A rental firm needs a driverless low-lift pallet truck that it can hire out to warehouses and small factories, by the week or by the season. The truck fetches a loaded pallet from the floor, carries it through aisles and doorways, and sets it down again. Customers' halls differ and change, so it must find its way without wires or marks in the floor.

Hired trucks are knocked, overloaded and moved by people who don't know them. A fitter must be able to change worn wheels and the battery on site with hand tools, and a dead, empty truck must be easy to push aside. Between jobs the truck charges itself at a dock supplied with it. It works indoors on dry, sound floors with short ramps, among people on foot. It should be a middle-priced machine that earns its cost through long service.

| Need | Target or limit |
|---|---|
| Yearly volume | 200 |
| Payload | 1,500 kg, spread evenly over the pallet |
| Pallet | 800 x 1,200 mm, EN 13698-1, entered from the short side; openings 100 mm high and 227.5 mm wide, beside a 145 mm middle block |
| Pallet's feet off the floor | at least 90 mm, within 5 s laden |
| Overall size | at most 1,800 long, 800 wide, 2,100 mm high |
| Turning radius | at most 1,600 mm |
| Own mass | at most 320 kg, for a van's tail lift |
| Speed, laden, level | at least 1.0 m/s |
| Short ramps | 5%, laden |
| Supply | 48 V; motors 2,100 W in all; 6 h on a charge |
| People in its path | detected and stopped for in both directions, ISO 3691-4 |
| Crushing points at the lift | ISO 13854 |

# The design

### What 1,500 kg asks of a short truck

The forks are 1,150 mm long. The load's centre lies 600 mm behind their heel and 833 mm behind the drive wheel. Load wheels in the fork tips stand 1,170 mm behind the drive wheel with the forks down, and 1,121 mm with them up.

- Load wheels, forks up: 14.7 x 833 / 1,121 = 10.9 kN, or 5.6 kN each with the truck's own share.
- Drive wheel, forks down: 14.7 x (1 - 833 / 1,170) + 1.9 = 6.1 kN.
- Rolling at 2% takes 350 N. A 5% ramp adds 870 N.

| Choice | Taken | Alternative | Why it loses |
|---|---|---|---|
| Carrying the load | wheels in the fork tips | free forks and ballast | a 650 mm body needs at least 1,500 x 600 / 650 = 1,385 kg of ballast |
| Steering | one steered, driven wheel | two driven wheels on a fixed axle | they turn about their own axle, so the load wheels scrub |
| Traction motor | above the wheel | in line with the axle | motor, brake and encoder reach 37.5 + 168 = 205 mm; the skirt is 192 mm from the steering axis |
| Lift | one hydraulic cylinder | motor and screw | an efficient screw needs a brake and takes every jolt in its thread; a check valve holds oil |

### A drive unit that turns inside a 286 mm well

The 230 mm polyurethane wheel needs 350 x 0.115 = 40 N m on the level and (350 + 870) x 0.115 = 140 N m on the ramp. A 900 W motor at 2,500 rpm drives it through two spur stages, 19:96 and 15:76, together 25.6:1. That gives 84 N m rated, 210 peak and 1.18 m/s. The ramp uses peak torque, so it must be short.

A 400 W servo gearmotor steers through 35:1 and 22:130, with 230 N m rated. Turning the laden wheel on the spot takes about 0.8 x 6,100 N x 19 mm = 93 N m. The unit hangs from a crossed roller bearing rated at 76 kN static. Weight and braking load it with about 1.8 + 2 x 0.70 / 0.1475 + 0.44 x 6.1 = 14 kN.

Two sprung castors, 500 mm apart, steady the body. They take about 250 N each, so the empty drive wheel keeps its grip. One 3 mm shim comes out of each castor for every 3 mm of tyre wear.

### Lifting heel and tips together

The cylinder raises the heel 120 mm. As it rises, a link holds down one arm of a crank at each fork's heel. The crank turns, and its push rod swings the load wheel down.

Load and forks rise as far as the piston, so it needs (1,500 + 100) x 9.81 = 15.7 kN, and about 20 kN with friction. On a 40 mm piston that is 16 MPa; the relief valve opens at 17.5. An 800 W pump delivers 1 cm³ x 2,400 rpm = 40 cm³/s, or 32 mm/s.

The heel slides on two 30 mm rods, in bushes 175 mm apart that take about 7 kN each, or 10 kN in a jolt of 1.4 times the load. The ram pushes through a loose strut with a ball at each end, so the guides carry nearly all the side load and the ram's seals are spared.

### Fitting the linkage into 60 mm of fork

Lowered, each push rod carries 5.4 x 140 / 33 = 23 kN. A 25 mm rod 866 mm between pins buckles at about 53 kN. The rod's thrust comes back through the fork, a 6 mm folded channel: (23 kN x 42 mm + 0.2 kN m) / 11,400 mm³ + 23 kN / 1,670 mm² = about 115 MPa, in S355.

The two ends of each push rod have threads of 2 and 1.5 mm pitch, so turning the rod levels the fork.

### Stopping for people

The 8 N m motor brake gives 8 x 25.6 / 0.115 = 1,780 N at the floor. A worn brake, a laden truck and a 5% descent from 1.2 m/s would need about 2.45 m. That is all but 0.35 m of a 2.8 m field, and a slightly weaker brake would use up the rest. So the safety controller holds the truck to 1.1 m/s, for a stop of about 2.45 x (1.1 / 1.2)² = 2.1 m. A rubber edge can't cover that, so a safety laser scanner with 3 m reach looks out through a slit in the skirt, 138 mm above the floor, with a 2.8 m field. The edge round the skirt is the backup.

At the foot of a 5% ramp, the floor ahead meets the scanner's plane 138 / 0.05 = 2,760 mm from the drive wheel, but the long field reaches 2,800 + 214 = 3,014 mm. The truck would stop for the floor. So the computer slows it to 0.3 m/s before the foot, going up or down, and the safety controller changes to a 0.5 m field.

A navigation lidar stands on a tubular hoop, about 1.75 m above the floor. Its cap sets the height at 1,848 mm.

### Cables, hose and battery

The traction cables rise through the steering bearing in a tube that turns with the drive unit, then lie in a loop that winds and unwinds. The hose keeps bends of 50 mm radius. The battery holds 48 x 30 = 1,440 Wh, a mean of 240 W over 6 h.

### Pieces for 200 trucks a year

| Pieces | Material | Process and what it asks |
|---|---|---|
| Base plate, deck, heel, forks, cranks, rockers | S355 | laser-cut, some folded, hubs turned; welded, then bearing seats reamed in line |
| Hull, skirt, wheel well, hoop | S235 | laser-cut and folded, or bent tube; constant thickness |
| Cover | ABS | vacuum-formed; 3 mm wall, 1° draft, round edges |
| Gear housing and yoke | 6061-T6 | milled; bearing seats in one set-up |
| Gears; ring gear | 16MnCr5; 42CrMo4 | hobbed; the small ones case-hardened |
| Barrel, gland, piston | C45 | turned |
| Ram | hardened shaft steel | turned from hard-chromed bar |
| Guide rods, crank shafts, rocker pivots, load wheels' axles | hardened shaft steel | cut from ground bar |
| Link lugs | S355 | milled |

Laser work and folding need no dedicated press tools, which suits 200 a year. Motors, wheels, bearings, bushes, pump, valves, battery, drivers, sensors and safety controller are bought.

### Assembly, and repair between hires

Both frames are welded, reamed and painted. The guides and cylinder go into the drive frame. The fork frame is set down on the strut, the guide rods drop in from above, and the link lugs are screwed on from below. The drive unit is built on the bench, lifted in from underneath and bolted through the deck from above. Most of the electronics, the hoop and the cover follow.

Six screws free the cover, and the battery, held by two more, then slides out forwards. For a new drive wheel, the cover comes off too, and the truck is jacked up and steered until the side plate faces forward; four screws, reached through windows in the wheel well, release it.

### Check against the brief

| Target | Verdict |
|---|---|
| 1,500 kg | to be tested; the 20 mm rocker pivots see 11.8 kN x 24 mm / 785 mm³ = 360 MPa, and the welds at the heel an estimated 150 MPa. Whether those welds last through years of lifts has to be worked out, and so have knocks and overloads: without friction, the relief valve would let 22,000 / 9.81 - 100 = 2,140 kg rise |
| Pallet | met: forks 85 mm high lowered, under 100; 550 mm over both, under 145 + 2 x 227.5 = 600; 210 mm between, over 145 |
| Lift 90 mm in 5 s | height met: 120 - 15 = 105 mm; time to be tested: about 4 s, but friction is only estimated, and 16 MPa is less than a tenth under the relief valve's 17.5. If friction is higher, the piston must be larger |
| Size | met: 1,597 x 712 x 1,848 mm, within 1,800 x 800 x 2,100 |
| Turning radius | met: about 1,395 mm, forks down, of 1,600 allowed |
| Mass | met by estimate: about 280 kg, under 320 |
| Speed | met: 1.0 m/s asked, just under 1.1 m/s reached, the safety controller's limit; the motor could give 1.18 |
| Ramp | torque met at peak rating; motor heating to be tested, and whether the truck slows in time at the foot, before the scanner sees the floor |
| 48 V, 2,100 W | met: 900 + 400 + 800 W |
| 6 h | to be tested; depends on the share of laden travel |
| People, body first | to be tested; 2.8 - 2.1 = 0.7 m of field to spare downhill, but with so long a field the truck will stop more often in tight aisles and doorways; where it must slow down for a shorter field has to be worked out |
| People, forks first | missed: the tip sensors aren't safety-rated, so 0.3 m/s and marked zones only. Safety scanners must watch the way behind the forks; how they see past or under a carried pallet has to be worked out |
| Crushing points | missed: the 25 mm under the crossbeam clear a finger, and safety strips guard a hand. The upper stop closes fully below the deck, so a plate under the heel shuts the 190 x 70 mm gap between the cranks, through which a hand could reach it; whether a finger still gets there past the cranks has to be tested. But the forks come down to 25 mm above the floor, and to 11 mm at the rocker pivots, where toes need 50. They must stop sinking when the rear scanners see anyone beside them, which has to be tested, above all with a pallet sinking into their view |
| Wayfinding, self-charging | to be tested; the dock isn't in the model yet, and has to be designed to meet the truck's side contacts |
| Hand-tool repair, pushing | repair to be tested; pushing missed: the brake's release lever is reached with the cover off and the wheel about straight ahead. A pull cable must work it from outside the cover at any steering angle, and without its latch, so that the brake closes when the cable is let go on a ramp. How it follows the turning drive unit has to be worked out; whether the dead steering turns by hand, and where to take hold of it, has to be tested |
| Cost | not costed; bought units and work have to be priced for 200 a year |

Three weak spots remain. The slit's height must be checked against the chosen scanner's mounting sheet. The scanner sits only a few millimetres from the turning drive unit; if the gap closes anywhere in the steering range, the gear cover's edge must be cut back. The Wi-Fi antenna behind the panel is open to about half of all directions, and must move clear of the steel.

The model that follows has neither the rear scanners, with the stop for the sinking forks, nor the brake's pull cable yet, and I won't release it without them.

design.py (build123d, millimetres) builds the pieces and their assembly, and ends with product, the parts list, where each made piece names the folder of its shop programs. Its other words: bodies: what moves as one, the first standing still; joins: how the copies of a body hold; joints: a tree, each at 0 in the pose drawn; stops: copies that meet at the end of a range; loops: pins that close a linkage; couples: gears, screws, belts and cables; rolls: how it runs on the floor; springs: their two ends; cables: drawn only; order: each copy with the way it comes from, and how far; show: about six seconds of the product at work; along: threaded on before the wire is fixed; carries: the load of its use; yearly: how many are made in a year; spec: the ratings, loads, sizes and flows of such a product; drives: what moves each axis; tools: tool points with their payload. Part 1 of 5:

FILE: design.py
"""Driverless low-lift pallet truck: one steered drive wheel, hydraulic lift, 1500 kg.

The steering axis is x = y = 0; the truck travels toward -y and its forks point to +y.
"""
import math
from functools import cache

from build123d import *


# Cover
BODY_HALF = 340
COVER_FRONT, COVER_FLAT, COVER_CORNER = -195, 175, (338, -150)
COVER_KINK_R, COVER_CORNER_R, COVER_EDGE_R = 150, 45, 12
COVER_BOTTOM, COVER_TOP, COVER_WALL, COVER_DRAFT = 150, 535, 3, 1
BEVEL_BACK, BEVEL_DROP, BEVEL_R = 52, 24, 60
COVER_REAR, COVER_WING = 139, (306, 80)  # the bowed rear edge: its middle and its ends
NOTCH_Y, NOTCH_Z = -85, 427  # where the black side walls show
RECESS_DEPTH, RECESS_Z, RECESS_HIGH, RECESS_RAMP = 20, 212, 34, 22
WINDOW_W, WINDOW_Z, WINDOW_H = 92, 229, 42
CAMERA_Z, CAMERA_HOLE = 279, 20
COVER_SCREW_Z, COVER_SCREW_X, COVER_SCREW_OUT, COVER_HOLE = 159, 150, 112, 10  # on the flat, and along each facet
TAB_X, TAB_Y = 70, 104  # the two screws in the top

# Drive frame
CLEARANCE, BASE_T = 35, 8
BASE_TOP = CLEARANCE + BASE_T
SKIRT_T, SKIRT_TOP = 4, 170
EDGE_Z, EDGE_H, EDGE_OUT, EDGE_R = 54, 20, 22, 8  # the safety edge round the skirt's foot: its middle, height, reach and nose
RAIL_T, RAIL_FLANGE, EDGE_LEAD_X, EDGE_LEAD_D = 2, 20, 120, 8  # its rail, and the stub in which its lead passes the skirt
EDGE_SCREW_IN, EDGE_SCREW_X, EDGE_SCREW_OUT, EDGE_SCREW_Y = 12, 80, 70, -102  # on the flat, along each facet and on each side
WALL_T, WALL_R = 6, 9
DECK_TOP, DECK_T = 425, 12
DECK_UNDER = DECK_TOP - DECK_T
HULL_KINK, HULL_REAR, HULL_REAR_HALF = 90, 148, 316
WELL, WELL_FRONT_TOP = 143, 345  # half the inside of the wheel well
WELL_OUT = WELL + WALL_T
FUSE_EAR = (-67, 402)  # how far the well's front rises on the left, for the fuse block
DECK_NOSE, DECK_FRONT, DECK_REAR, DECK_REAR_HALF = -185, -121, 215, 272
GUSSET_X, GUSSET_H, GUSSET_T = 46, 70, 8
CLIP_NOTCH = (76, 12)  # in the rear wall's top edge: no weld runs past the cylinder's circlip
WELL_WINDOW, WELL_WINDOW_AT = (70, 78), (80, 283)  # to the brake's lever and the side plate's screws
SHELF_Z, SHELF_T, SHELF_REAR = 180, 10, 55
SHELF_TOP = SHELF_Z + SHELF_T
BACK_T, BACK_Y, BACK_FLAT, BACK_END = 4, 128, 110, (300, 72)  # rear panel under the cover's edge
CONTACT_Y, CONTACT_Z, CONTACT_W, CONTACT_H = -20, 232, 46, 40

# Hoop, panel and head
HOOP_Y, HOOP_TOP, HOOP_R = 65, 1625, 90
TUBE_W, TUBE_D, TUBE_WALL, TUBE_R = 30, 50, 2.5, 4
LEG_X = BODY_HALF - TUBE_W / 2
LEG_FRONT, LEG_BACK = HOOP_Y - TUBE_D / 2, HOOP_Y + TUBE_D / 2
FOOT_T, FOOT_BOLTS = 8, [(318, 16), (318, 108)]
LEG_ENTRY_Z, LEG_EXIT_Z, LEG_HOLE = 485, 1235, 20  # cable holes
PANEL_Z, PANEL_H, PANEL_FRONT, PANEL_T = 1245, 330, 20, 1.5
PANEL_SCREWS, BACK_SCREWS = (-125, 125), (-140, 140)  # heights from the panel's middle
SIDE_SCREW_Y, BACK_SCREW_X = 50, 329  # near the legs' corners, which leaves the middle to the cables
NUT_HOLE, NUT_HEAD = 7, 1  # M5 rivet nuts in the tube; what is screwed on stands on their heads
PANEL_REAR, FLOOR_Z = LEG_BACK + NUT_HEAD + PANEL_T, HOOP_TOP + NUT_HEAD
SCREEN_Z, SCREEN_W, SCREEN_H, BEZEL = 1281, 217, 140, 14
SCREEN_CUT, SCREEN_DEEP, SCREEN_TAPS = (230, 153), 34, (100, 50)
BUTTON_Z, BUTTON_PITCH, BUTTON_HOLE, STOP_X, PILOT_Z = 1121, 57, 22.3, 160, 1156  # IEC 60947-5-1 panel holes
SPEAKER_X, ANTENNA_X = 215, -215  # on the panel's back
HEAD_HALF, HEAD_FRONT, HEAD_BACK, HEAD_BOTTOM, HEAD_TOP, HEAD_T = 98, -98, 92, 1598, 1685, 3
HEAD_SCREW_Y, HEAD_SCREW_Z, HEAD_BOLT_X = (-65, 20), 1648, 60
LIDAR_Y, LIDAR_Z, LIDAR_W, LIDAR_BASE, BEACON_D, BEACON_H, LIDAR_CAP = -18, 1727, 106, 51, 84, 64, 6
LIDAR_PLATE_T, LIDAR_TAPS = 3, 38
LEVEL_SCREWS = [(0, -63), (-63, 48), (63, 48)]  # from the lidar's axis
LAMP_Y, LAMP_Z, LAMP_L, LAMP_W, LAMP_H, LAMP_TILT = -88, 1570, 156, 52, 44, 20
LIDAR_WAY, LAMP_WAY = LIDAR_Y + 20, LAMP_Y + 62  # cable holes

# Forks and heel
FORK_L, FORK_W, FORK_H, FORK_T, FORK_TOP, FORK_SPAN = 1150, 170, 60, 6, 85, 550  # for 800 x 1200 pallets, EN 13698-1
FORK_X, FORK_UNDER, FORK_LOW = (FORK_SPAN - FORK_W) / 2, FORK_TOP - FORK_T, FORK_TOP - FORK_H
TIP_L, TIP_W, TIP_LOW, RIM_T, RIM_R = 128, 110, 50, 5, 6
TIP_SENSOR_Z = (TIP_LOW + FORK_UNDER) / 2
HEEL_Y, HEEL_T, HEEL_TOP = 233, 15, 505
HEEL_FRONT, TIP_Y = HEEL_Y - HEEL_T, HEEL_Y + FORK_L
CHEEK_T, CHEEK_FRONT, BEAM_T = 10, 156, 20
HEEL_HALF, BEAM_Z = FORK_SPAN / 2 + CHEEK_T, HEEL_TOP - BEAM_T
FINGER_GAP = 25  # is left wherever the head beam passes or closes on something, ISO 13854
BEAM_FRONT = (167, 150)  # the beam's front edge, at its middle and at its ends
GUARD, GUARD_FROM = (250, 10, 14), 22  # the two safety strips under that edge, and how far from its middle they begin
OPENING_W, OPENING = 104, (985, 1222)  # over the load wheels
PALLET_SENSOR, FORK_LEAD, SPLITTER = (0, 70), (120, 66), ((72, 223), (30, 66, 20), 4)  # x and z on the heel plate
FORK_LEAD_HOLE, LUG_LEAD, GUARD_NOTCH = 14, (200, FORK_LEAD[1]), (16, 10)  # the strips' lead slides in a notch of the deck
HAND_GUARD, HAND_GUARD_Z = (188, 65, 5), 45  # the plate under the heel, between the crank lugs

# Lift; places are (y, z), arms are measured from their pivot
LIFT = 120
LIFT_Y, GUIDE_X, GUIDE_D, GUIDE_BUSH = 181, 240, 30, (34, 20)
GUIDE_BODY, GUIDE_COLLAR, GUIDE_TOP, GUIDE_SEAT = 45, 56, BEAM_Z - FINGER_GAP, GUIDE_D + 0.2  # the rods find their own spacing in their seats
BRACKET_Z, BRACKET_T, STAY_Z, STAY_T = 128, 15, 290, 10
GUIDE_SHIM = (55, 3)  # DIN 988, between a stay and its guide's circlip; its thickness is picked to suit the welded frame
RIB_Z, RIB_L, RIB_W, RIB_T = 284, 156, 30, 10
GUIDE_LOW = BRACKET_Z + BRACKET_T + LIFT
CAP_T, CAP_SCREW = 6, 26
LIFT_SWITCH_X = 255
CRANK, CRANK_TIP, CRANK_ARM = (LIFT_Y, 97), (-155, 49), (-34, -36)
CRANK_HOLLOW, CRANK_HOLLOW_R = (-77, 199), 150  # in the long arm's back, which passes the shelf's edge and the battery's skid
LUG, LUG_L, LUG_R, LUG_FOOT, LUG_CHEEK, LUG_FLOOR, LUG_SCREW = (25, 68), 76, 15, 14, (44, 45), 4.5, 30
PIVOT, EAR, AXLE = (1030, 28), (-17, 33), (140, 13)
TIP_PIN, ROD_PIN = (CRANK[0] + CRANK_TIP[0], CRANK[1] + CRANK_TIP[1]), (CRANK[0] + CRANK_ARM[0], CRANK[1] + CRANK_ARM[1])
EAR_PIN, LOAD_AXLE = (PIVOT[0] + EAR[0], PIVOT[1] + EAR[1]), (PIVOT[0] + AXLE[0], PIVOT[1] + AXLE[1])
LINK_L = math.dist(TIP_PIN, LUG)
PIN_D, PIN_BUSH, EYE_T, EYE_GAP, LEVER_T = 16, 18, 20, 21, 10
PIN_GRIP = EYE_GAP + 2 * LEVER_T
PIN_CLIP, PIN_L = PIN_GRIP + 0.8, PIN_GRIP + 4.5
CRANK_SHAFT, CRANK_BUSH, CRANK_FLANGE, CRANK_TUBE, CRANK_FLOAT, CRANK_LUG_TOP = 30, (34, 26), (42, 2), 48, 1, 190
CRANK_L, CRANK_SHAFT_L = FORK_W - 2 * CRANK_FLANGE[1] - CRANK_FLOAT, FORK_W + 2 * CHEEK_T
ROD_D, ROD_THREAD, EYE_HEAD, EYE_NECK, EYE_L, ROD_START = 25, 16, 32, 50, 96, 70
ROD_L = EAR_PIN[0] - ROD_PIN[0] - 2 * ROD_START
ROD_PITCHES, TOMMY_D, TOMMY_AT = (2, 1.5), 8, (60, 80)  # front and rear thread; two cross holes
PIVOT_D, PIVOT_BUSH, HUB_D, BOSS_L = 20, (23, 25), 34, 15
HUB_L = FORK_W - 2 * FORK_T - 2 * BOSS_L - 1
LOAD_WHEEL_D, LOAD_WHEEL_W, SHIM_T, ARM_T = 82, 96, 2, 12
ARM_X = LOAD_WHEEL_W / 2 + SHIM_T + 0.25
RAM_D, RAM_L, RAM_THREAD, RAM_SPIGOT, PISTON_L, PISTON_CLIP, SEAL_SEAT, STRIP = 30, 159, 16, 19, 34, 4.3, 13, (18, 28, 1.5)
PISTON_TAP, RAM_BORE, RAM_PILOT = (22, 26), (23, 135), (12.5, 9)  # diameter and depth of the strut's room, and of the hole in its floor
STRUT_D, CUP_D, CUP_T, CUP_FLOOR, CUP_SEAT, CUP_SPIGOT, CUP_HOLE = 18, 22.6, 8, 3, 9.05, (12, 8), 6
BARREL_D, BARREL_BORE, BARREL_LOW, BARREL_FLOOR = 55, 40, -178, -150  # heights from the deck's top
BARREL_HEAD, PORT_Z, PORT_FACE, VENT_Z = 66, -162, 25, 7
BARREL_PLAY = 1.3  # between the deck, which is rolled plate, and the barrel's circlip; the load always seats the collar
RAM_Z = DECK_TOP + BARREL_FLOOR + PISTON_L
CUP_Z = RAM_Z + RAM_L - RAM_BORE[1]
STRUT_L = BEAM_Z - CUP_Z - 2 * CUP_FLOOR
GLAND_D, GLAND_THREAD, GLAND_LOW, GLAND_Z, GLAND_TOP, GLAND_BUSH = 56, 48, 10, 24, GUIDE_TOP - DECK_TOP, (34, 15)
GLAND_KEY_Z = (GLAND_Z + GLAND_TOP) / 2
PORT_RING, PORT_LIP, ELBOW = (17.3, 22, 1.5), 0.22, (38, 24)  # a bonded seal; its free lip stands out on each side
PORT_THREAD, PORT_STUD, PORT_BORE, ADAPTOR_HEX, ADAPTOR_L = 14, 12, 6, 10, 20
PORT_CONE, SWIVEL_NUT = [(10.1 / 2, ADAPTOR_L), (8.4 / 2, ADAPTOR_L - 4)], (12, 28)  # 24 degree cone, ISO 8434-1 8L
LIP = 0.7  # by which the free U-cup's diameters overlap its seat and the bore
PUMP_Y, PUMP_Z, PUMP_BLOCK, PUMP_PLATE_T = -72, 312, (96, 88, 46), 8
PUMP_X = -WELL_OUT - PUMP_PLATE_T - PUMP_BLOCK[0] / 2
PUMP_PORT_X, PUMP_PORT_L, VALVE_X, MOTOR_TAPS, TANK_TAPS = 28, 22, -14, 34, 35
START_RELAY, START_STUDS = (52, 72, 112), 7  # on the pump motor: how far off its axis, and from where to where
PUMP_BOLTS = [(PUMP_Y + k * 28, PUMP_Z + PUMP_BLOCK[2] / 2) for k in (-1, 1)]
PUMP_PLATE_BOLTS = [(-129, z) for z in (225, 250, 275)]  # ahead of the tank, where a key reaches them

# Drive unit; x runs along the axle, heights are from it
WHEEL_D, WHEEL_W, WHEEL_BORE = 230, 75, 30
WHEEL_PILOT, WHEEL_WEB, WHEEL_PCD, HUB_FLANGE = 50, 18, 76, (96, 12)
AXLE_Z = WHEEL_D / 2
STAGE_1, STAGE_2, SHIFT, BACKLASH = (1.5, 19, 96), (2, 15, 76), 0.3, 0.12  # module, pinion, wheel
LAY_V = STAGE_2[0] * (STAGE_2[1] + STAGE_2[2]) / 2
MOTOR_V = LAY_V + STAGE_1[0] * (STAGE_1[1] + STAGE_1[2]) / 2
DRIVE_RATIO = STAGE_1[2] / STAGE_1[1] * STAGE_2[2] / STAGE_2[1]
YOKE, YOKE_TOP, CASE_HALF, CASE_R, CASE_T, CASE_WALL, LID_T, LID_TOP, SIDE_T, SIDE_HALF = 41, 247, 86, 35, 58, 20, 12, 237, 20, 83
CHAMBER = [(0, 80), (LAY_V, 76), (MOTOR_V, 48)]  # height and radius of each round
LID_SCREWS = [(k * u, v) for u, v in ((66, -66), (78, 47), (72, 150), (66, 212)) for k in (-1, 1)]
LID_DOWELS, LID_SLOT = [(76, 182), (-77, -47)], 7  # the first dowel places the cover; the second lies in a slot, and only clocks it
SHAFT_D, GEAR_1_X, GEAR_2_X, LID_X = 25, (57, 63, 75), (77, 95), YOKE + CASE_T
LAY_D, LAY_SEAT, LAY_START, PINION_X = 15, 20, 46, (62, 77)
SEAL, COLLAR = (30, 40, 7), (38, 2.5)
RETAINER, RETAINER_T, RETAINER_TOP, RETAINER_PCD = (42, 74), 4, 12, 62
MOTOR_D, MOTOR_L, MOTOR_SPIGOT, MOTOR_PCD, MOTOR_SHAFT = 110, 100, 60, 80, 12
MOTOR_BACK = YOKE - MOTOR_L
BRAKE_D, BRAKE_L, BRAKE_PCD, ENCODER_D, ENCODER_L, ENCODER_PCD = 103, 50, 90, 44, 18, 36
SIDE_TOP, BRIDGE_LOW, MOTOR_GAP, LAY_RELIEF = 234, 130, MOTOR_D + 4, 26
SIDE_SCREWS, SIDE_PINS = [(k * 70, v) for v in (145, 195) for k in (-1, 1)], [(k * 70, 222) for k in (-1, 1)]
RELEASE = (82, 36)  # the brake's hand lever: its reach and its place along the brake
DOWEL_D, DOWEL_SLIP, DOWEL_DEEP = 6, 6.02, 10
B6002, B6005, B6204 = (15, 32, 9, 20.4), (25, 47, 12, 32), (20, 47, 14, 28.6)  # bore, outside, width, inner ring

# Steering
STEER, STEER_RANGE, STEER_HEAD = (2, 22, 130), 93, 35
STEER_Y = -STEER[0] * (STEER[1] + STEER[2]) / 2
RING_Z, RING_T, RING_PILOT, RING_RELIEF, RING_BORE = AXLE_Z + YOKE_TOP, 22, 2, 160, 60
SLEW_BORE, SLEW_D, SLEW_T, SLEW_RACE, SLEW_INNER_PCD, SLEW_OUTER_PCD = 90, 210, 25, 147.5, 112, 187
SLEW_Z = RING_Z + RING_T - RING_PILOT
SEAT_T, SEAT_D, SEAT_BORE = DECK_UNDER - SLEW_Z - SLEW_T, 132, 72
CASE_BOLTS = [(x, k * y) for x, y in ((52, 45), (82, 47)) for k in (-1, 1)]
SIDE_BOLTS = [(-31, -47), (-31, 47)]
CASE_DOWELS, SIDE_DOWELS = [(68, -20), (68, 20)], [(-31, -31), (-31, 31)]
PEG_R, PEG_D, PEG_L, PEG_HOLE = 117, 12, 40, 11.97
STOP_BLOCK, STOP_ANGLE, SWITCH_ANGLE = (20, 24, 20), 104, 90  # the peg meets a block 2 degrees past the range
SWITCH_Z = RING_Z + PEG_L + 2
STEER_PLATE_T, STEER_BOLTS = 10, [(k * 52, STEER_Y + y) for k in (-1, 1) for y in (-20, 26)]
GEARHEAD_D, GEARHEAD_SPIGOT, GEARHEAD_PCD, GEARHEAD_SHAFT = 60, 36, 52, 16
CABLE_TUBE, CABLE_TUBE_TOP, CABLE_GRIP, LOOP_R, LOOP_DROP = (RING_BORE - 0.3, 50), DECK_TOP + 11, 20, 70, 31
TUBE_FLANGE, TUBE_SCREWS = (86, 4), [(0, -37), (0, 37)]
TRACTION_LEADS = {"motor": ((12, 0), 10), "brake": ((-8, 12), 5), "encoder": ((-8, -12), 6)}  # place in the tube, and diameter

# Castors
CASTOR_X, CASTOR_Y, CASTOR_H, CASTOR_D, CASTOR_W, CASTOR_TRAIL = 250, -62, 100, 75, 35, 25
CASTOR_BUMP, CASTOR_PLATE_T, STOP_SCREW_L = 16, 4, 80
CASTOR_SHIMS, CASTOR_SHIM_T = 2, 3  # one comes out for each 3 mm that the drive tyre wears
CARRIER_Z = CASTOR_H + CASTOR_SHIMS * CASTOR_SHIM_T
CASTOR_DROOP = CARRIER_Z - SHELF_Z + STOP_SCREW_L
CASTOR_HOLES, CARRIER_T, STOP_SCREW_X, STOP_SCREW_D = (30, 25), 10, 57, 12
POST_D, POST_L, POST_FOOT = 30, 77, (40, 14)
SLEEVE_D, SLEEVE_FLANGE, SLEEVE_STEP, SLEEVE_PCD, SLEEVE_TOP, CASTOR_BUSH = 42, (78, 10), (50, 18), 60, SHELF_T - 1, (34, 20)
SLEEVE_LOW = CARRIER_Z + POST_FOOT[1] + CASTOR_BUMP - SHELF_Z
SPRING_OD, SPRING_WIRE, SPRING_COILS, SPRING_FREE = 62, 5, 3, 76  # 250 N as it rides, 440 at the upper stop: the empty truck keeps 1.5 to 2.0 kN on its drive wheel
SPRING_L = SHELF_Z - SLEEVE_FLANGE[1] - CARRIER_Z - CARRIER_T

# Electrics
BATTERY_X, BATTERY_Y, BATTERY, BATTERY_SKID, BATTERY_SOCKET = 241, -18, (174, 200, 200), 12, 148
BATTERY_BOLTS = [(BATTERY_X + x, -131) for x in (-20, 30)]
BATTERY_STOP_W, BATTERY_STOP_T, BATTERY_STOP_Z = 80, 10, 335
POWER_Y, POWER_T, POWER_EDGE = -40, 6, -258  # beside the power pack, facing forward
BOARD, BOARD_T, BOARD_AT, BOARD_EDGE, BOARD_POST = (84, 120), 1.6, (104, -116), 5, 10
BOARD_HOLES = [(i * (BOARD[0] / 2 - BOARD_EDGE), j * (BOARD[1] / 2 - BOARD_EDGE)) for i in (-1, 1) for j in (-1, 1)]
EAR_T, EAR_L = 2, 12  # mounting ears of the bought boxes
# each box: where its middle lies on its plate; its width, length (between the ears) and height; its sockets
TRACTION_DRIVER, STEERING_DRIVER, CONVERTER = ((-275, 346), (33, 96, 64), 5), ((-312, 346), (33, 96, 64), 5), ((-297, -61), (60, 96, 40), 2)
CONTACTOR, CHARGE_DIODE, PRECHARGE = ((-271, 242), (26, 54, 58), 2), ((-299, 242), (24, 40, 44), 2), ((-321, 242), (14, 54, 40), 3)
FUSE, FUSE_BLOCK, BUSBAR = ((95, 335), (18, 40, 22), 2), ((-107, 364), (74, 52, 22), 0), ((-101, 186), (20, 64, 16), 4)
FUSE_STUDS = {"pump": (27, 15), "precharge": (9, 15), "steering": (-9, 15), "traction": (-27, 15), "feed": (-27, -15)}
COMPUTER, RELAY = ((228, -56), (136, 100, 52), 5), ((224, 42), (115, 45, 96), 0)
# the sockets on the safety relay's left end, as y and z
RELAY_SOCKETS = {name: (y, 18 + 16 * row) for y, column in ((-11, ("edge", "scanner", "steering", "board", "panel")), (11, ("service", "traction", "torque", "precharge", "contactor"))) for row, name in enumerate(column)}
ROUTER, IMU = ((-222, 48), (56, 90, 30), 6), ((0, 96), (36, 36, 22), 1)
SCANNER, CAMERA = ((0, 189), (36, 80, 41), 0), ((0, CAMERA_Z), (28, 28, 18), 0)
# the sockets on the board: where they stand, and their poles
PLUGS = {"valve": (-35, -41, 2), "pump": (-35, -29, 2), "brake": (-35, -17, 4), "drivers": (-35, -3, 3), "supply": (-35, 16, 2), "left": (-35, 36, 3),
         "lamp": (35, -39, 2), "relay": (35, -16, 10), "panel": (35, 16, 8), "right": (35, 39, 3),
         "lowered": (-20, 53, 3), "raised": (-5, 53, 3), "forks": (15, 53, 7), "computer": (-10, -53, 3), "battery": (14, -53, 3)}
CONTACT_SCREWS = [(CONTACT_Y + k * (CONTACT_W / 2 + 8), CONTACT_Z) for k in (-1, 1)]

# Safety scanner: behind the skirt, in the wheel well's left front corner
SCAN_X, SCAN_Y, SCAN_Z = -135, -145, 138  # its axis and its plane, which meets the lying 200 mm test piece of ISO 3691-4
SCAN_W, SCAN_R, SCAN_BODY, SCAN_H, SCAN_HOOD = 80, 8, 54, 86, (72, 66)  # the plane lies half way up the hood
SCAN_SOCKET, SCAN_SOCKET_DEEP, SCAN_TAPS, SCAN_TAP_DEEP = (-22, 30), 10, 25, 12
SCAN_FOOT = SCAN_Z - (SCAN_BODY + SCAN_H) / 2
STAND_W, STAND_H, STAND_SINK, STAND_PIN_L, STAND_PIN_OUT = 70, SCAN_FOOT - BASE_TOP, 11.6, 35, 6
STAND_BOLTS, STAND_PINS, STAND_PIN_HOLE = [(k * 22, -8) for k in (-1, 1)], [(-25, 9), (9, -25)], 6.2
SCAN_NOTCH = (SCAN_X + SCAN_W / 2 + 3, -52, 166)  # how far the well's corner is cut away in x, y and z: the scanner comes in through the well and its side
SLIT_W, SLIT_H, SLIT_R = 500, 20, 4  # it looks out through this gap in the skirt, just under the cover's edge
SKIRT_STAY_X, SKIRT_STAY_Z, SKIRT_STAY_W = 60, 152, 20

# Standard parts
CLEAR = {3: 3.4, 4: 4.5, 5: 5.5, 6: 6.6, 8: 9, 10: 11, 12: 13.5}
CORE = {3: 2.5, 4: 3.3, 5: 4.2, 6: 5, 8: 6.8, 10: 8.5, 12: 10.2, 16: 14}
TAPPED = {5: (12, 16), 8: (18, 23), 10: (20, 26), 12: (24, 31), 16: (36, 44)}  # blind holes: depth of thread and of drill
CLINCH = {5: (6.4, 8.7, 2), 6: (8.7, 11, 4)}  # self-clinching nuts: hole, body, height
HEADS = {3: (5.5, 2.5), 4: (7, 3), 5: (8.5, 4), 6: (10, 5), 8: (13, 6), 10: (16, 8), 12: (18, 10)}  # ISO 4762: head, key
CIRCLIPS = {12: (11.5, 1, 1.8, 3.3), 16: (15.2, 1, 2.2, 3.7), 25: (23.9, 1.2, 3, 4.4), 30: (28.6, 1.5, 3.5, 5), 45: (42.5, 1.75, 4.7, 6.7), 55: (52, 2, 5, 7.2)}  # DIN 471: groove, thickness, width, lugs
KEYWAYS = {4: (2.5, 1.8), 5: (3, 2.3), 6: (3.5, 2.8), 8: (4, 3.3)}  # DIN 6885: depth in shaft and hub
EDGE_BREAK = 0.3  # on sheet edges that a hand meets; left out of the solids
SENSOR_D, SENSOR_L = 12, 50  # M12 x 1 barrels
PLAY, NIP, JOURNAL, LEAD_IN = 0.04, 0.02, 0.01, 0.5  # a slip fit, a bearing's tight seat in a bore and on a shaft, a chamfer

X, Y, Z = Vector(1, 0, 0), Vector(0, 1, 0), Vector(0, 0, 1)
UP, DOWN = (Align.CENTER, Align.CENTER, Align.MIN), (Align.CENTER, Align.CENTER, Align.MAX)
SIDES = (-1, 1)


def on(x, y, z, up=Z, along=None):
    """A place: the piece's z points to up, its x to along."""
    return Location(Plane((x, y, z), x_dir=along or (Y if abs(up.X) > 0.9 else X), z_dir=up))


def polar(radius, angle):
    return radius * math.cos(math.radians(angle)), radius * math.sin(math.radians(angle))


def circle_of(pcd, count, start=0):
    return [polar(pcd / 2, start + k * 360 / count) for k in range(count)]


def both(half):
    """The right half of an outline, and its mirror image."""
    return [*half, *((-x, y) for x, y in reversed(half) if x)]


def beside(line, gap):
    """The line moved to its left by gap."""
    ways = [(Vector(b) - Vector(a)).normalized() for a, b in zip(line, line[1:])]
    normals = [Vector(-w.Y, w.X) for w in ways]
    pairs = zip([normals[0], *normals], [*normals, normals[-1]])
    return [tuple(Vector(p) + (a + b) * gap / (1 + a.dot(b)))[:2] for p, (a, b) in zip(line, pairs)]


def outline(corners):
    """A sketch through corners (x, y), or (x, y, radius) where they are round."""
    points = [c[:2] for c in corners]
    turning = sum(a[0] * b[1] - a[1] * b[0] for a, b in zip(points, points[1:] + points[:1]))
    with BuildSketch() as flat:
        Polygon(*(points if turning > 0 else points[::-1]), align=None)
        for x, y, radius in (c for c in corners if len(c) == 3 and c[2]):
            fillet(flat.vertices().sort_by_distance((x, y, 0))[0], radius)
    return flat.sketch


def strip(line, thickness, radii):
    """Section of a bent sheet. line is its outer face and turns left; radii are the inner ones."""
    radii = [0, *radii, 0]
    inner = [(*p, r) for p, r in zip(beside(line, thickness), radii)]
    return outline([*((*p, r and r + thickness) for p, r in zip(line, radii)), *reversed(inner)])


def lever(a, radius_a, b, radius_b):
    """Two round ends and the tangents between them."""
    way = math.degrees(math.atan2(b[1] - a[1], b[0] - a[0]))
    spread = math.degrees(math.acos((radius_a - radius_b) / math.dist(a, b)))
    rim = lambda centre, radius, angle: Vector(centre) + Vector(polar(radius, way + angle))
    with BuildSketch() as flat:
        with BuildLine():
            back = ThreePointArc(rim(a, radius_a, spread), rim(a, radius_a, 180), rim(a, radius_a, -spread))
            front = ThreePointArc(rim(b, radius_b, -spread), rim(b, radius_b, 0), rim(b, radius_b, spread))
            Line(back @ 1, front @ 0)
            Line(front @ 1, back @ 0)
        make_face()
    return flat.sketch


def stepped(start, *steps):
    """Half section of a turned piece: from start, each step is (diameter, where it ends)."""
    corners = [(0, start)]
    for diameter, end in steps:
        corners += [(diameter / 2, corners[-1][1]), (diameter / 2, end)]
    return Plane.XZ * outline([*corners, (0, steps[-1][1])])


def rims(part, *places):
    """The round edges about z at each (diameter, height)."""
    rounds = part.edges().filter_by(GeomType.CIRCLE)
    return [e for e in rounds for d, z in places if abs(2 * e.radius - d) < 0.005 and (e.arc_center - Vector(0, 0, z)).length < 0.005]


def holes(diameter, points):
    """A sketch of round holes."""
    with BuildSketch() as flat:
        with Locations(*points):
            Circle(diameter / 2)
    return flat.sketch


def blind(diameter, depth, core=None, drilled=None):
    """What a drill (and a tap or reamer, to depth) takes out under z = 0."""
    core, drilled = core or diameter, drilled or depth
    corners = [(0, 0), (diameter / 2, 0), (diameter / 2, -depth), (core / 2, -depth), (core / 2, -drilled), (0, -drilled - 0.3 * core)]
    with BuildPart() as hole:
        revolve(Plane.XZ * outline(list(dict.fromkeys(corners))), Axis.Z)
    return hole.part


def bored(diameter, thickness):
    """What is bored out of a plate that lies on z = 0, with a lead-in on each side."""
    bore, mouth = diameter / 2, diameter / 2 + LEAD_IN
    with BuildPart() as hole:
        revolve(Plane.XZ * outline([(0, 0), (mouth, 0), (bore, LEAD_IN), (bore, thickness - LEAD_IN), (mouth, thickness), (0, thickness)]), Axis.Z)
    return hole.part


def tap_hole(d):
    return blind(d, TAPPED[d][0], CORE[d], TAPPED[d][1])


def groove(shaft, z):
    """The groove of a shaft circlip that lies from z upward."""
    floor, thickness = CIRCLIPS[shaft][:2]
    return Plane.XZ * outline([(floor / 2, z), (shaft, z), (shaft, z + thickness + 0.1), (floor / 2, z + thickness + 0.1)])


def keyway(bore, width):
    """Section of a hub's keyway, toward +x."""
    reach = bore / 2 + KEYWAYS[width][1]
    return outline([(0, -width / 2), (reach, -width / 2), (reach, width / 2), (0, width / 2)])


def key_seat(shaft, width, start, end):
    """What the cutter takes out of a shaft on its +x side."""
    with BuildPart() as seat:
        with BuildSketch(Plane.YZ.offset(shaft / 2 - KEYWAYS[width][0])):
            with Locations((0, (start + end) / 2)):
                SlotOverall(end - start, width, rotation=90)
        extrude(amount=width)
    return seat.part


def teeth(module, count, shift=0):
    """Involute teeth, 20 degrees, with a tooth on +x."""
    pressure, pitch = math.radians(20), module * count / 2
    base, tip, root = pitch * math.cos(pressure), pitch + module * (1 + shift), pitch - module * (1.25 - shift)
    involute = lambda angle: math.tan(angle) - angle
    half = (module * (math.pi / 2 + 2 * shift * math.tan(pressure)) - BACKLASH) / (2 * pitch) + involute(pressure)
    low = max(base + 0.02, root + 0.3 * module)
    flank = [(r, math.degrees(half - involute(math.acos(base / r)))) for r in (low + (tip - low) * k / 4 for k in range(5))]
    foot = flank[0][1] + math.degrees(0.28 * module / root)
    side = [(root, foot), *flank, ((2 * root + low) / 3, (foot + 3 * flank[0][1]) / 4)]
    edges = []
    for turn in (k * 360 / count for k in range(count)):
        rising, falling = ([polar(r, turn + way * a) for r, a in side] for way in (-1, 1))
        edges += [
            Edge.make_three_point_arc(rising[0], rising[6], rising[1]), Edge.make_three_point_arc(rising[1], rising[3], rising[5]),
            Edge.make_three_point_arc(rising[5], polar(tip, turn), falling[5]),
            Edge.make_three_point_arc(falling[5], falling[3], falling[1]), Edge.make_three_point_arc(falling[1], falling[6], falling[0]),
            Edge.make_three_point_arc(falling[0], polar(root, turn + 180 / count), polar(root, turn + 360 / count - foot))]
    return Face(Wire(edges))


def ears(box, across=False):
    """The two screw places of a bought box on its plate."""
    (u, v), (_, length, _) = box[:2]
    return [(u + k * (length + EAR_L) / 2, v) if across else (u, v + k * (length + EAR_L) / 2) for k in SIDES]


# ---------------------------------------------------------------- cover
DRAFT = math.tan(math.radians(COVER_DRAFT))
FACET = (Vector(COVER_CORNER) - Vector(COVER_FLAT, COVER_FRONT)).normalized()
SKIRT_IN = COVER_WALL + 0.1


def cover_line(inset, rear):
    """The cover's plan from the left side round the front to the right side."""
    right = [(COVER_FLAT, COVER_FRONT), COVER_CORNER, (COVER_CORNER[0] + (rear - COVER_CORNER[1]) * DRAFT, rear)]
    return beside([*((-x, y) for x, y in reversed(right)), *right], inset)


def cover_radii(inset):
    return [r - inset for r in (COVER_CORNER_R, COVER_KINK_R, COVER_KINK_R, COVER_CORNER_R)]


def cover_top(y):
    return COVER_TOP + (y - COVER_FRONT - BEVEL_BACK) * DRAFT


def cover_screws(inset):
    """Place and outward direction of the four screws along the cover's lower edge."""
    out = Vector(FACET.Y, -FACET.X)
    spots = [(Vector(COVER_SCREW_X, COVER_FRONT), -Y), (Vector(COVER_FLAT, COVER_FRONT) + FACET * COVER_SCREW_OUT, out)]
    return [on(k * (p - n * inset).X, (p - n * inset).Y, COVER_SCREW_Z, Vector(k * n.X, n.Y), Z) for k in SIDES for p, n in spots]


def top_screws(inset):
    return [on(k * TAB_X, TAB_Y, cover_top(TAB_Y), Vector(0, -DRAFT, 1).normalized()) * Location((0, 0, -inset)) for k in SIDES]


@cache
def cover_body(inset, rear=COVER_REAR + 20, bottom=COVER_BOTTOM - 20):
    """The solid under the cover's face, inset from the outside."""
    edge = COVER_FRONT + BEVEL_BACK
    roof = beside([(rear + 9, cover_top(rear + 9)), (edge, COVER_TOP), (edge - 2 * BEVEL_BACK, COVER_TOP - 2 * BEVEL_DROP)], inset)
    back = COVER_FRONT + RECESS_DEPTH
    ahead = back - 2 * RECESS_DEPTH
    recess = beside([(ahead, RECESS_Z + RECESS_HIGH + 2 * RECESS_RAMP), (back, RECESS_Z + RECESS_HIGH), (back, RECESS_Z + 6), (ahead, RECESS_Z - 9)], inset)
    with BuildPart() as body:
        plan = outline([(*p, r) for p, r in zip(cover_line(inset, rear), [0, *cover_radii(inset), 0])])
        extrude(Plane.XY.offset(bottom) * plan, COVER_TOP)
        side = outline([roof[0], (*roof[1], BEVEL_R - inset), roof[2], (roof[2][0], 0), (roof[0][0], 0)])
        extrude(Plane.YZ * side, 2 * BODY_HALF, both=True, mode=Mode.INTERSECT)
        fillet([e for e in body.edges() if e.bounding_box().min.Z > DECK_TOP and e.center().Y < rear - 1 and (e.bounding_box().size.X < BODY_HALF or e.center().Y < edge - BEVEL_BACK / 2)], COVER_EDGE_R - inset)
        extrude(Plane.YZ * outline([recess[0], (*recess[1], 12 + inset), (*recess[2], 4 + inset), recess[3]]), 2 * BODY_HALF, both=True, mode=Mode.SUBTRACT)
    return body.part


def cover_rear_cut():
    """What is trimmed off the top: behind the bowed edge, and round the hoop's legs."""
    wing, far, leg = COVER_WING[0], BODY_HALF + 30, LEG_FRONT - 2
    with BuildSketch() as cut:
        with BuildLine():
            ThreePointArc((-wing, COVER_WING[1]), (0, COVER_REAR), COVER_WING)
            Polyline(*both([COVER_WING, (wing, leg), (far, leg), (far, far)]))
        make_face()
        fillet([v for v in cut.vertices() if abs(abs(v.X) - wing) < 0.01], 8)
    return cut.sketch


def make_cover():
    with BuildPart() as cover:
        add(cover_body(0))
        add(cover_body(COVER_WALL, COVER_REAR + 30, COVER_BOTTOM - 30), mode=Mode.SUBTRACT)
        split(bisect_by=Plane.XY.offset(COVER_BOTTOM))
        extrude(cover_rear_cut(), HOOP_TOP, mode=Mode.SUBTRACT)
        notch = outline([(NOTCH_Y, 0), (COVER_REAR, 0), (COVER_REAR, NOTCH_Z), (NOTCH_Y, NOTCH_Z, 5)])
        extrude(Plane.YZ * notch, 2 * BODY_HALF, both=True, mode=Mode.SUBTRACT)
        with BuildSketch(Plane.XZ):
            with Locations((0, WINDOW_Z)):
                RectangleRounded(WINDOW_W, WINDOW_H, 6)
            with Locations((0, CAMERA_Z)):
                Circle(CAMERA_HOLE / 2)
        extrude(amount=-2 * COVER_FRONT, mode=Mode.SUBTRACT)
        with Locations(*cover_screws(0), *top_screws(0)):
            Cylinder(COVER_HOLE / 2, 4 * COVER_WALL, mode=Mode.SUBTRACT)
    return cover.part


# ---------------------------------------------------------------- hoop, panel and head
def hoop_nuts():
    """Places of the rivet nuts: for the panel in the legs' sides and backs, for the head in the top bar."""
    sides = [on(k * BODY_HALF, SIDE_SCREW_Y, PANEL_Z + z, X * k) for k in SIDES for z in PANEL_SCREWS]
    backs = [on(k * BACK_SCREW_X, LEG_BACK, PANEL_Z + z, Y) for k in SIDES for z in BACK_SCREWS]
    tops = [on(k * HEAD_BOLT_X, HOOP_Y + y, HOOP_TOP) for k in SIDES for y in (-13, 13)]
    return sides, backs, tops


def hoop_ways():
    """Cable holes: into each leg under the cover, out of it behind the panel, and up into the head."""
    entries = [on(k * LEG_X, LEG_FRONT, LEG_ENTRY_Z, -Y) for k in SIDES]
    exits = [on(k * (BODY_HALF - TUBE_W), HOOP_Y, LEG_EXIT_Z, X * -k) for k in SIDES]
    return [*entries, *exits, on(0, HOOP_Y, HOOP_TOP)]


def make_hoop():
    foot, bar = DECK_TOP + FOOT_T, HOOP_TOP - TUBE_W / 2
    with BuildPart() as hoop:
        with BuildLine(Plane.XZ.offset(-HOOP_Y)) as path:
            FilletPolyline((-LEG_X, foot), (-LEG_X, bar), (LEG_X, bar), (LEG_X, foot), radius=HOOP_R)
        with BuildSketch(Plane((-LEG_X, HOOP_Y, foot))):
            RectangleRounded(TUBE_W, TUBE_D, TUBE_R)
            RectangleRounded(TUBE_W - 2 * TUBE_WALL, TUBE_D - 2 * TUBE_WALL, TUBE_R - TUBE_WALL, mode=Mode.SUBTRACT)
        sweep(path=path.line)
        with Locations(*sum(hoop_nuts(), [])):
            Cylinder(NUT_HOLE / 2, 2 * TUBE_WALL + 2, mode=Mode.SUBTRACT)
        with Locations(*hoop_ways()):
            Cylinder(LEG_HOLE / 2, 2 * TUBE_WALL + 2, mode=Mode.SUBTRACT)
    return hoop.part


def make_hoop_foot():
    inner, front, rear = BODY_HALF - 38, FOOT_BOLTS[0][1] - 16, FOOT_BOLTS[1][1] + 16
    with BuildPart() as foot:
        with BuildSketch():
            add(outline([(inner, front, 5), (BODY_HALF - 6, front, 5), (BODY_HALF - 6, LEG_FRONT - 6), (BODY_HALF, LEG_FRONT), (BODY_HALF, LEG_BACK + 4), (BODY_HALF - 12, rear, 5), (inner, rear, 5)]))
            add(holes(CLEAR[10], FOOT_BOLTS), mode=Mode.SUBTRACT)
        extrude(amount=FOOT_T)
    return foot.part


def flange(edge, way, length, height, thickness, wing=0):
    """A flange folded up from a sheet that lies on z = 0: its bend starts at edge and runs outward along way; the inner radius is one thickness.
    wing widens the upright part at both ends, to close a box's corner."""
    across, reach = Plane(edge, x_dir=way, z_dir=way.cross(Z)), 2 * thickness
    with BuildPart() as fold:
        bend = strip([(-thickness, 0), (reach, 0), (reach, height)], thickness, [thickness])
        extrude(across * bend, length / 2, both=True)
        upright = outline([(thickness, reach + 0.5), (reach, reach + 0.5), (reach, height), (thickness, height)])
        extrude(across * upright, length / 2 + wing, both=True)
    return fold.part


def make_panel():
    """Its face lies on z = 0; y is up."""
    half, high, deep = BODY_HALF + NUT_HEAD + PANEL_T, PANEL_H / 2, LEG_BACK - PANEL_FRONT
    flat_x, flat_y = half - 2 * PANEL_T, high - 2 * PANEL_T
    with BuildPart() as panel:
        with BuildSketch():
            Rectangle(2 * flat_x, 2 * flat_y)
            with Locations((0, SCREEN_Z - PANEL_Z)):
                RectangleRounded(SCREEN_CUT[0] + 1, SCREEN_CUT[1] + 1, 2, mode=Mode.SUBTRACT)
            add(holes(BUTTON_HOLE, [(-x, BUTTON_Z - PANEL_Z) for x in (-BUTTON_PITCH, 0, BUTTON_PITCH, STOP_X)]), mode=Mode.SUBTRACT)
            add(holes(8.2, [(0, PILOT_Z - PANEL_Z)]), mode=Mode.SUBTRACT)
        extrude(amount=PANEL_T)
        for k in SIDES:
            add(flange((k * flat_x, 0, 0), X * k, 2 * flat_y, deep, PANEL_T, PANEL_T - 0.3))
            add(flange((0, k * flat_y, 0), Y * k, 2 * flat_x, deep, PANEL_T, PANEL_T - 0.3))
        with Locations(*((k * LEG_X, j * high, LEG_FRONT - PANEL_FRONT - 0.5) for k in SIDES for j in SIDES)):
            Box(TUBE_W + 2 * NUT_HEAD, 2 * PANEL_T + 0.2, deep, align=UP, mode=Mode.SUBTRACT)  # the legs pass here
        extrude(Plane.YZ * holes(CLEAR[5], [(z, SIDE_SCREW_Y - PANEL_FRONT) for z in PANEL_SCREWS]), 2 * half, both=True, mode=Mode.SUBTRACT)
    return panel.part


def make_panel_back():
    with BuildPart() as back:
        with BuildSketch():
            RectangleRounded(2 * BODY_HALF, PANEL_H, 3)
            add(holes(CLEAR[5], [(k * BACK_SCREW_X, z) for k in SIDES for z in BACK_SCREWS]), mode=Mode.SUBTRACT)
            add(holes(BUTTON_HOLE, [(SPEAKER_X, 0)]), mode=Mode.SUBTRACT)
            add(holes(12.3, [(ANTENNA_X, 0)]), mode=Mode.SUBTRACT)
            with Locations((0, SCREEN_Z - PANEL_Z)), GridLocations(16, 0, 9, 1):
                SlotOverall(70, 4, rotation=90, mode=Mode.SUBTRACT)  # vents
        extrude(amount=PANEL_T)
    return back.part


def make_screen_clamp():
    """An angle: its back is screwed to the screen, its leg presses on the panel."""
    reach, leg = SCREEN_CUT[0] / 2 + 8 - SCREEN_TAPS[0], SCREEN_DEEP - PANEL_T + 2
    with BuildPart() as clamp:
        extrude(Plane.XZ * strip([(-10, 0), (reach, 0), (reach, leg)], 2, [2]), SCREEN_TAPS[1] + 10, both=True)
        extrude(holes(CLEAR[4], [(0, k * SCREEN_TAPS[1]) for k in SIDES]), 2, mode=Mode.SUBTRACT)
    return clamp.part


def make_head_box():
    """Its top lies on z = 0, upside down."""
    long, high, middle = HEAD_BACK - HEAD_FRONT + HEAD_T, HEAD_TOP - HEAD_BOTTOM, (HEAD_BACK + HEAD_FRONT + HEAD_T) / 2
    flat_x, flat_y = HEAD_HALF - 2 * HEAD_T, long / 2 - 2 * HEAD_T
    with BuildPart() as box:
        with BuildSketch():
            with Locations((0, middle)):
                Rectangle(2 * flat_x, 2 * flat_y)
            add(holes(CLINCH[6][0], [(x, LIDAR_Y + y) for x, y in LEVEL_SCREWS]), mode=Mode.SUBTRACT)
            add(holes(LEG_HOLE, [(0, LIDAR_WAY)]), mode=Mode.SUBTRACT)
        extrude(amount=HEAD_T)
        for k in SIDES:
            add(flange((k * flat_x, middle, 0), X * k, 2 * flat_y, high, HEAD_T, HEAD_T - 0.4))
            add(flange((0, middle + k * flat_y, 0), Y * k, 2 * flat_x, high, HEAD_T, HEAD_T - 0.4))
        with Locations((0, LEG_FRONT - 1, HEAD_TOP - HOOP_TOP - 1)):  # it straddles the top bar
            Box(4 * HEAD_HALF, HEAD_BACK - LEG_FRONT + 0.7, high, align=(Align.CENTER, Align.MIN, Align.MIN), mode=Mode.SUBTRACT)
        extrude(Plane.YZ * holes(CLEAR[5], [(y, HEAD_TOP - HEAD_SCREW_Z) for y in HEAD_SCREW_Y]), 2 * HEAD_HALF, both=True, mode=Mode.SUBTRACT)
    return box.part


LAMP_BOLTS, FLOOR_HALF = [(k * 45, LAMP_Y + 22) for k in SIDES], HEAD_HALF - HEAD_T - 0.2

def make_head_floor():
    half, front, high = FLOOR_HALF, HEAD_FRONT + HEAD_T + 2, HEAD_SCREW_Z - HOOP_TOP + 12
    with BuildPart() as floor:
        channel = strip([(-half, high), (-half, 0), (half, 0), (half, high)], HEAD_T, [HEAD_T] * 2)
        extrude(Plane.XZ.offset(-LEG_BACK) * channel, LEG_BACK - front)
        with BuildSketch():
            add(holes(CLEAR[5], [tuple(p.position)[:2] for p in hoop_nuts()[2]]))
            add(holes(LEG_HOLE, [(0, HOOP_Y)]))
            add(holes(LEG_HOLE, [(0, LAMP_WAY)]))
            add(holes(CLINCH[6][0], LAMP_BOLTS))
        extrude(amount=HEAD_T, mode=Mode.SUBTRACT)
        extrude(Plane.YZ * holes(CLINCH[5][0], [(y, HEAD_SCREW_Z - FLOOR_Z) for y in HEAD_SCREW_Y]), 2 * half, both=True, mode=Mode.SUBTRACT)
    return floor.part


def make_lamp_bracket():
    """Its back lies on z = 0 under the head's floor; y is measured from the lamp's pivot."""
    half, drop, back = LAMP_L / 2 + HEAD_T, FLOOR_Z - LAMP_Z, LAMP_BOLTS[0][1] - LAMP_Y
    with BuildPart() as bracket:
        channel = strip([(-half, drop + 12), (-half, 0), (half, 0), (half, drop + 12)], HEAD_T, [HEAD_T] * 2)
        extrude(Plane.XZ.offset(-back - 14) * channel, back + 26)
        side = outline([(back - 14, 0), (back + 14, 0), (back + 14, 18), (12, drop + 12, 8), (-12, drop + 12, 8), (-12, drop - 12), (back - 14, 18)])
        extrude(Plane.YZ * side, half, both=True, mode=Mode.INTERSECT)
        extrude(holes(CLEAR[6], [(x, back) for x, _ in LAMP_BOLTS]), HEAD_T, mode=Mode.SUBTRACT)
        extrude(Plane.YZ * holes(CLEAR[6], [(0, drop)]), half, both=True, mode=Mode.SUBTRACT)
    return bracket.part


LIDAR_BOLTS = [(i * LIDAR_TAPS, j * LIDAR_TAPS) for i in SIDES for j in SIDES]


def make_lidar_plate():
    half = LIDAR_W / 2 - 4
    (_, nose), _, (wing, tail) = LEVEL_SCREWS
    with BuildPart() as plate:
        with BuildSketch():
            add(outline([(k * x, y, 7) for k in (1, -1) for x, y in [(10, nose - 10), (half, -half), (half, tail - 26), (wing + 10, tail - 8), (wing + 10, tail + 10)][::k]]))
            add(holes(CLEAR[6], LEVEL_SCREWS), mode=Mode.SUBTRACT)
            add(holes(CLEAR[5], LIDAR_BOLTS), mode=Mode.SUBTRACT)
            add(holes(LEG_HOLE, [(0, LIDAR_WAY - LIDAR_Y)]), mode=Mode.SUBTRACT)
        extrude(amount=LIDAR_PLATE_T)
    return plate.part


# ---------------------------------------------------------------- drive frame, welded
HULL_LINE = [(BODY_HALF, NOTCH_Y + 2), (BODY_HALF, HULL_KINK), (HULL_REAR_HALF, HULL_REAR)]
HULL_INSIDE, REAR_INSIDE = BODY_HALF - WALL_T, HULL_REAR - WALL_T
CRANK_SLOT = PIN_GRIP / 2 + 8
STOP_SCREWS = [(CASTOR_X + k * STOP_SCREW_X, CASTOR_Y) for k in SIDES]
SLEEVE_BOLTS, LUG_BOLTS = circle_of(SLEEVE_PCD, 4), [(0, k * LUG_SCREW) for k in SIDES]
SLEEVE_SCREWS = [(CASTOR_X + x, CASTOR_Y + y) for x, y in SLEEVE_BOLTS]
LUG_SCREWS = [(k * FORK_X, LUG[0] + y) for k in SIDES for _, y in LUG_BOLTS]
GUIDES = [(k * GUIDE_X, LIFT_Y) for k in SIDES]
LIFT_SWITCHES = [(LIFT_SWITCH_X, BRACKET_Z + BRACKET_T / 2 + rise) for rise in (0, LIFT)]
STEER_SWITCHES = [polar(PEG_R, 90 + k * SWITCH_ANGLE) for k in SIDES]
SLEW_INNER, SLEW_OUTER = circle_of(SLEW_INNER_PCD, 12, 15), circle_of(SLEW_OUTER_PCD, 12, 15)
DECK_SCREWS = [*ears(COMPUTER), *ears(RELAY), *ears(ROUTER, True), *ears(IMU, True), *ears(CONVERTER)]
BOARD_POSTS = [(BOARD_AT[0] + x, BOARD_AT[1] + y) for x, y in BOARD_HOLES]
DECK_HOLE, HOSE_WAY, LOOP_WAY = (165, 88), (-170, 385), (165, 385)  # for cables and the hose
DECK_HOLE_D, HOSE_HOLE = 24, 28
SCAN_BOLTS = [(i * SCAN_TAPS, j * SCAN_TAPS) for i in SIDES for j in SIDES]
STAND_SCREWS, STAND_DOWELS = ([(SCAN_X + x, SCAN_Y + y) for x, y in points] for points in (STAND_BOLTS, STAND_PINS))


def skirt_line():
    """Like the cover's plan, but with straight sides that lap inside the hull."""
    _, _, _, kink, corner, _ = cover_line(SKIRT_IN, 0)
    corner = (HULL_INSIDE, corner[1] - (corner[0] - HULL_INSIDE) * FACET.Y / FACET.X)
    right = [kink, corner, (HULL_INSIDE, NOTCH_Y + 27)]
    return [*((-x, y) for x, y in reversed(right)), *right]


def edge_lead():
    """Where the safety edge's lead goes in through the skirt."""
    return on(EDGE_LEAD_X, COVER_FRONT + SKIRT_IN, EDGE_Z, Y)


def edge_screws():
    _, _, _, kink, corner, end = beside(skirt_line(), EDGE_SCREW_IN)
    right = [(EDGE_SCREW_X, kink[1]), tuple(Vector(kink) + FACET * EDGE_SCREW_OUT)[:2], (end[0], EDGE_SCREW_Y)]
    return both(right)


def slit_ends():
    """On each facet, the middle of the slit's last stretch, which is cut square to the sheet."""
    kink = Vector(skirt_line()[3])
    at = kink + FACET * ((SLIT_W / 2 - kink.X) / FACET.X - SLIT_H)
    return [on(k * at.X, at.Y, SCAN_Z, Vector(k * FACET.Y, -FACET.X), Z) for k in SIDES]


def make_skirt():
    with BuildPart() as skirt:
        extrude(Plane.XY.offset(BASE_TOP) * strip(skirt_line(), SKIRT_T, cover_radii(SKIRT_IN + SKIRT_T)), SKIRT_TOP - BASE_TOP)
        with Locations(*cover_screws(SKIRT_IN)):
            Cylinder(CLINCH[6][0] / 2, 4 * SKIRT_T, mode=Mode.SUBTRACT)
        with Locations(edge_lead()):
            Cylinder(EDGE_LEAD_D / 2 + 0.5, 4 * SKIRT_T, mode=Mode.SUBTRACT)
        with BuildSketch(Plane.XZ):  # the safety scanner's slit
            with Locations((0, SCAN_Z)):
                Rectangle(SLIT_W - 2 * SLIT_H, SLIT_H)
        extrude(amount=-COVER_FRONT, mode=Mode.SUBTRACT)
        with BuildSketch(*slit_ends()):
            RectangleRounded(SLIT_H, 2 * SLIT_H, SLIT_R)
        extrude(amount=2 * SKIRT_T, both=True, mode=Mode.SUBTRACT)
    return skirt.part


def make_skirt_stay():
    """It ties the skirt's rim, above the slit, back to the wheel well."""
    with BuildPart() as stay:
        Box(SKIRT_STAY_W, -WELL_OUT - COVER_FRONT - SKIRT_IN - SKIRT_T, WALL_T, align=(Align.CENTER, Align.MAX, Align.MIN))
    return stay.part


def make_scanner_stand():
    """It is screwed to the safety scanner on the bench; two dowels pass through it, and aim the scanner on the base plate.
    To take it out, jack the truck up and steer the side plate toward it: it lifts off its dowels, goes back and into the well, and drops."""
    with BuildPart() as stand:
        Box(STAND_W, STAND_W, STAND_H, align=UP)
        with Locations(*(on(x, y, 0, -Z) for x, y in SCAN_BOLTS)):
            CounterSinkHole(CLEAR[5] / 2, STAND_SINK / 2, counter_sink_angle=90)
        extrude(holes(6, STAND_BOLTS), STAND_H, mode=Mode.SUBTRACT)
        with Locations(*(on(x, y, 0, -Z) for x, y in STAND_PINS)):
            CounterSinkHole(DOWEL_D / 2, DOWEL_D / 2 + LEAD_IN, counter_sink_angle=90)
    return stand.part


def make_base_plate():
    kink, corner = skirt_line()[3:5]
    right = [(*kink, COVER_KINK_R - SKIRT_IN), (*corner, COVER_CORNER_R - SKIRT_IN), (HULL_INSIDE, NOTCH_Y + 2), *HULL_LINE]
    with BuildPart() as base:
        with BuildSketch():
            add(outline([*right, *((-c[0], *c[1:]) for c in reversed(right))]))
            RectangleRounded(2 * WELL - 8, 2 * WELL - 8, 20, mode=Mode.SUBTRACT)  # for the drive unit
            with Locations(*((k * CASTOR_X, CASTOR_Y) for k in SIDES)):  # for the castors
                Circle(132 / 2, mode=Mode.SUBTRACT)
                SlotOverall(2 * STOP_SCREW_X + 36, 76, mode=Mode.SUBTRACT)
            with Locations(*((k * FORK_X, HULL_REAR) for k in SIDES)):
                RectangleRounded(2 * CRANK_SLOT, 60, 8, mode=Mode.SUBTRACT)  # for the crank
            add(holes(CLEAR[8], LUG_SCREWS), mode=Mode.SUBTRACT)
            add(holes(5, edge_screws()), mode=Mode.SUBTRACT)
            add(holes(CLEAR[6], STAND_SCREWS), mode=Mode.SUBTRACT)
            add(holes(STAND_PIN_HOLE, STAND_DOWELS), mode=Mode.SUBTRACT)
        extrude(amount=BASE_T)
    return base.part


def make_hull():
    """The black side walls and the rear wall, in one piece."""
    with BuildPart() as hull:
        extrude(Plane.XY.offset(BASE_TOP) * strip(both(HULL_LINE), WALL_T, [WALL_R] * 4), DECK_UNDER - BASE_TOP)
        with BuildSketch(Plane.XZ.offset(-HULL_REAR)):  # rear wall
            with Locations(*((k * FORK_X, BASE_TOP) for k in SIDES)):
                RectangleRounded(2 * CRANK_SLOT, 2 * 215, 12)
            add(holes(SENSOR_D, LIFT_SWITCHES))
            with Locations((0, DECK_UNDER)):
                RectangleRounded(CLIP_NOTCH[0], 2 * CLIP_NOTCH[1], 6)
            add(holes(HOSE_HOLE, [HOSE_WAY]))
            add(holes(LEG_HOLE, [LOOP_WAY]))
        extrude(amount=WALL_T, mode=Mode.SUBTRACT)
        with BuildSketch(Plane.YZ.offset(-BODY_HALF)):
            with Locations((CONTACT_Y, CONTACT_Z)):
                RectangleRounded(CONTACT_W - 7, CONTACT_H - 7, 3)
            add(holes(4, CONTACT_SCREWS))
        extrude(amount=WALL_T, mode=Mode.SUBTRACT)
    return hull.part


def make_well_wall():
    """A side of the wheel well, as y and z; its front steps down for the steering pinion. Both sides are cut alike, with the safety scanner's notch."""
    _, back, high = SCAN_NOTCH
    with BuildPart() as wall:
        with BuildSketch():
            add(outline([(-WELL, high), (back, high, 4), (back, BASE_TOP), (REAR_INSIDE, BASE_TOP), (REAR_INSIDE, DECK_UNDER), (35 - WELL, DECK_UNDER), (35 - WELL, WELL_FRONT_TOP, 6), (-WELL, WELL_FRONT_TOP)]))
            add(holes(6, PUMP_PLATE_BOLTS), mode=Mode.SUBTRACT)
            add(holes(70, [(-40, 235)]), mode=Mode.SUBTRACT)
        extrude(amount=WALL_T)
    return wall.part


FRONT_SCREWS = [screw for box in (SCANNER, CAMERA, FUSE, FUSE_BLOCK, BUSBAR) for screw in ears(box, True)]


def make_well_front():
    """It laps half over each side, for a corner weld. The safety scanner fills its notch."""
    half, (inner, top), (notch, _, high) = WELL + WALL_T / 2, FUSE_EAR, SCAN_NOTCH
    with BuildPart() as wall:
        with BuildSketch():
            add(outline([(-half, high), (notch, high, 4), (notch, BASE_TOP), (half, BASE_TOP), (half, WELL_FRONT_TOP), (inner, WELL_FRONT_TOP, 6), (inner, top, 6), (-half, top, 6)]))
            add(holes(4, FRONT_SCREWS), mode=Mode.SUBTRACT)
            with Locations(*((k * WELL_WINDOW_AT[0], WELL_WINDOW_AT[1]) for k in SIDES)):
                RectangleRounded(*WELL_WINDOW, 12, mode=Mode.SUBTRACT)
        extrude(amount=WALL_T)
    return wall.part


DECK_SEATS = [(SLEW_BORE + 0.1, [(0, 0)]), (BARREL_D + 0.1, [(0, LIFT_Y)]), (GUIDE_BODY, GUIDES)]
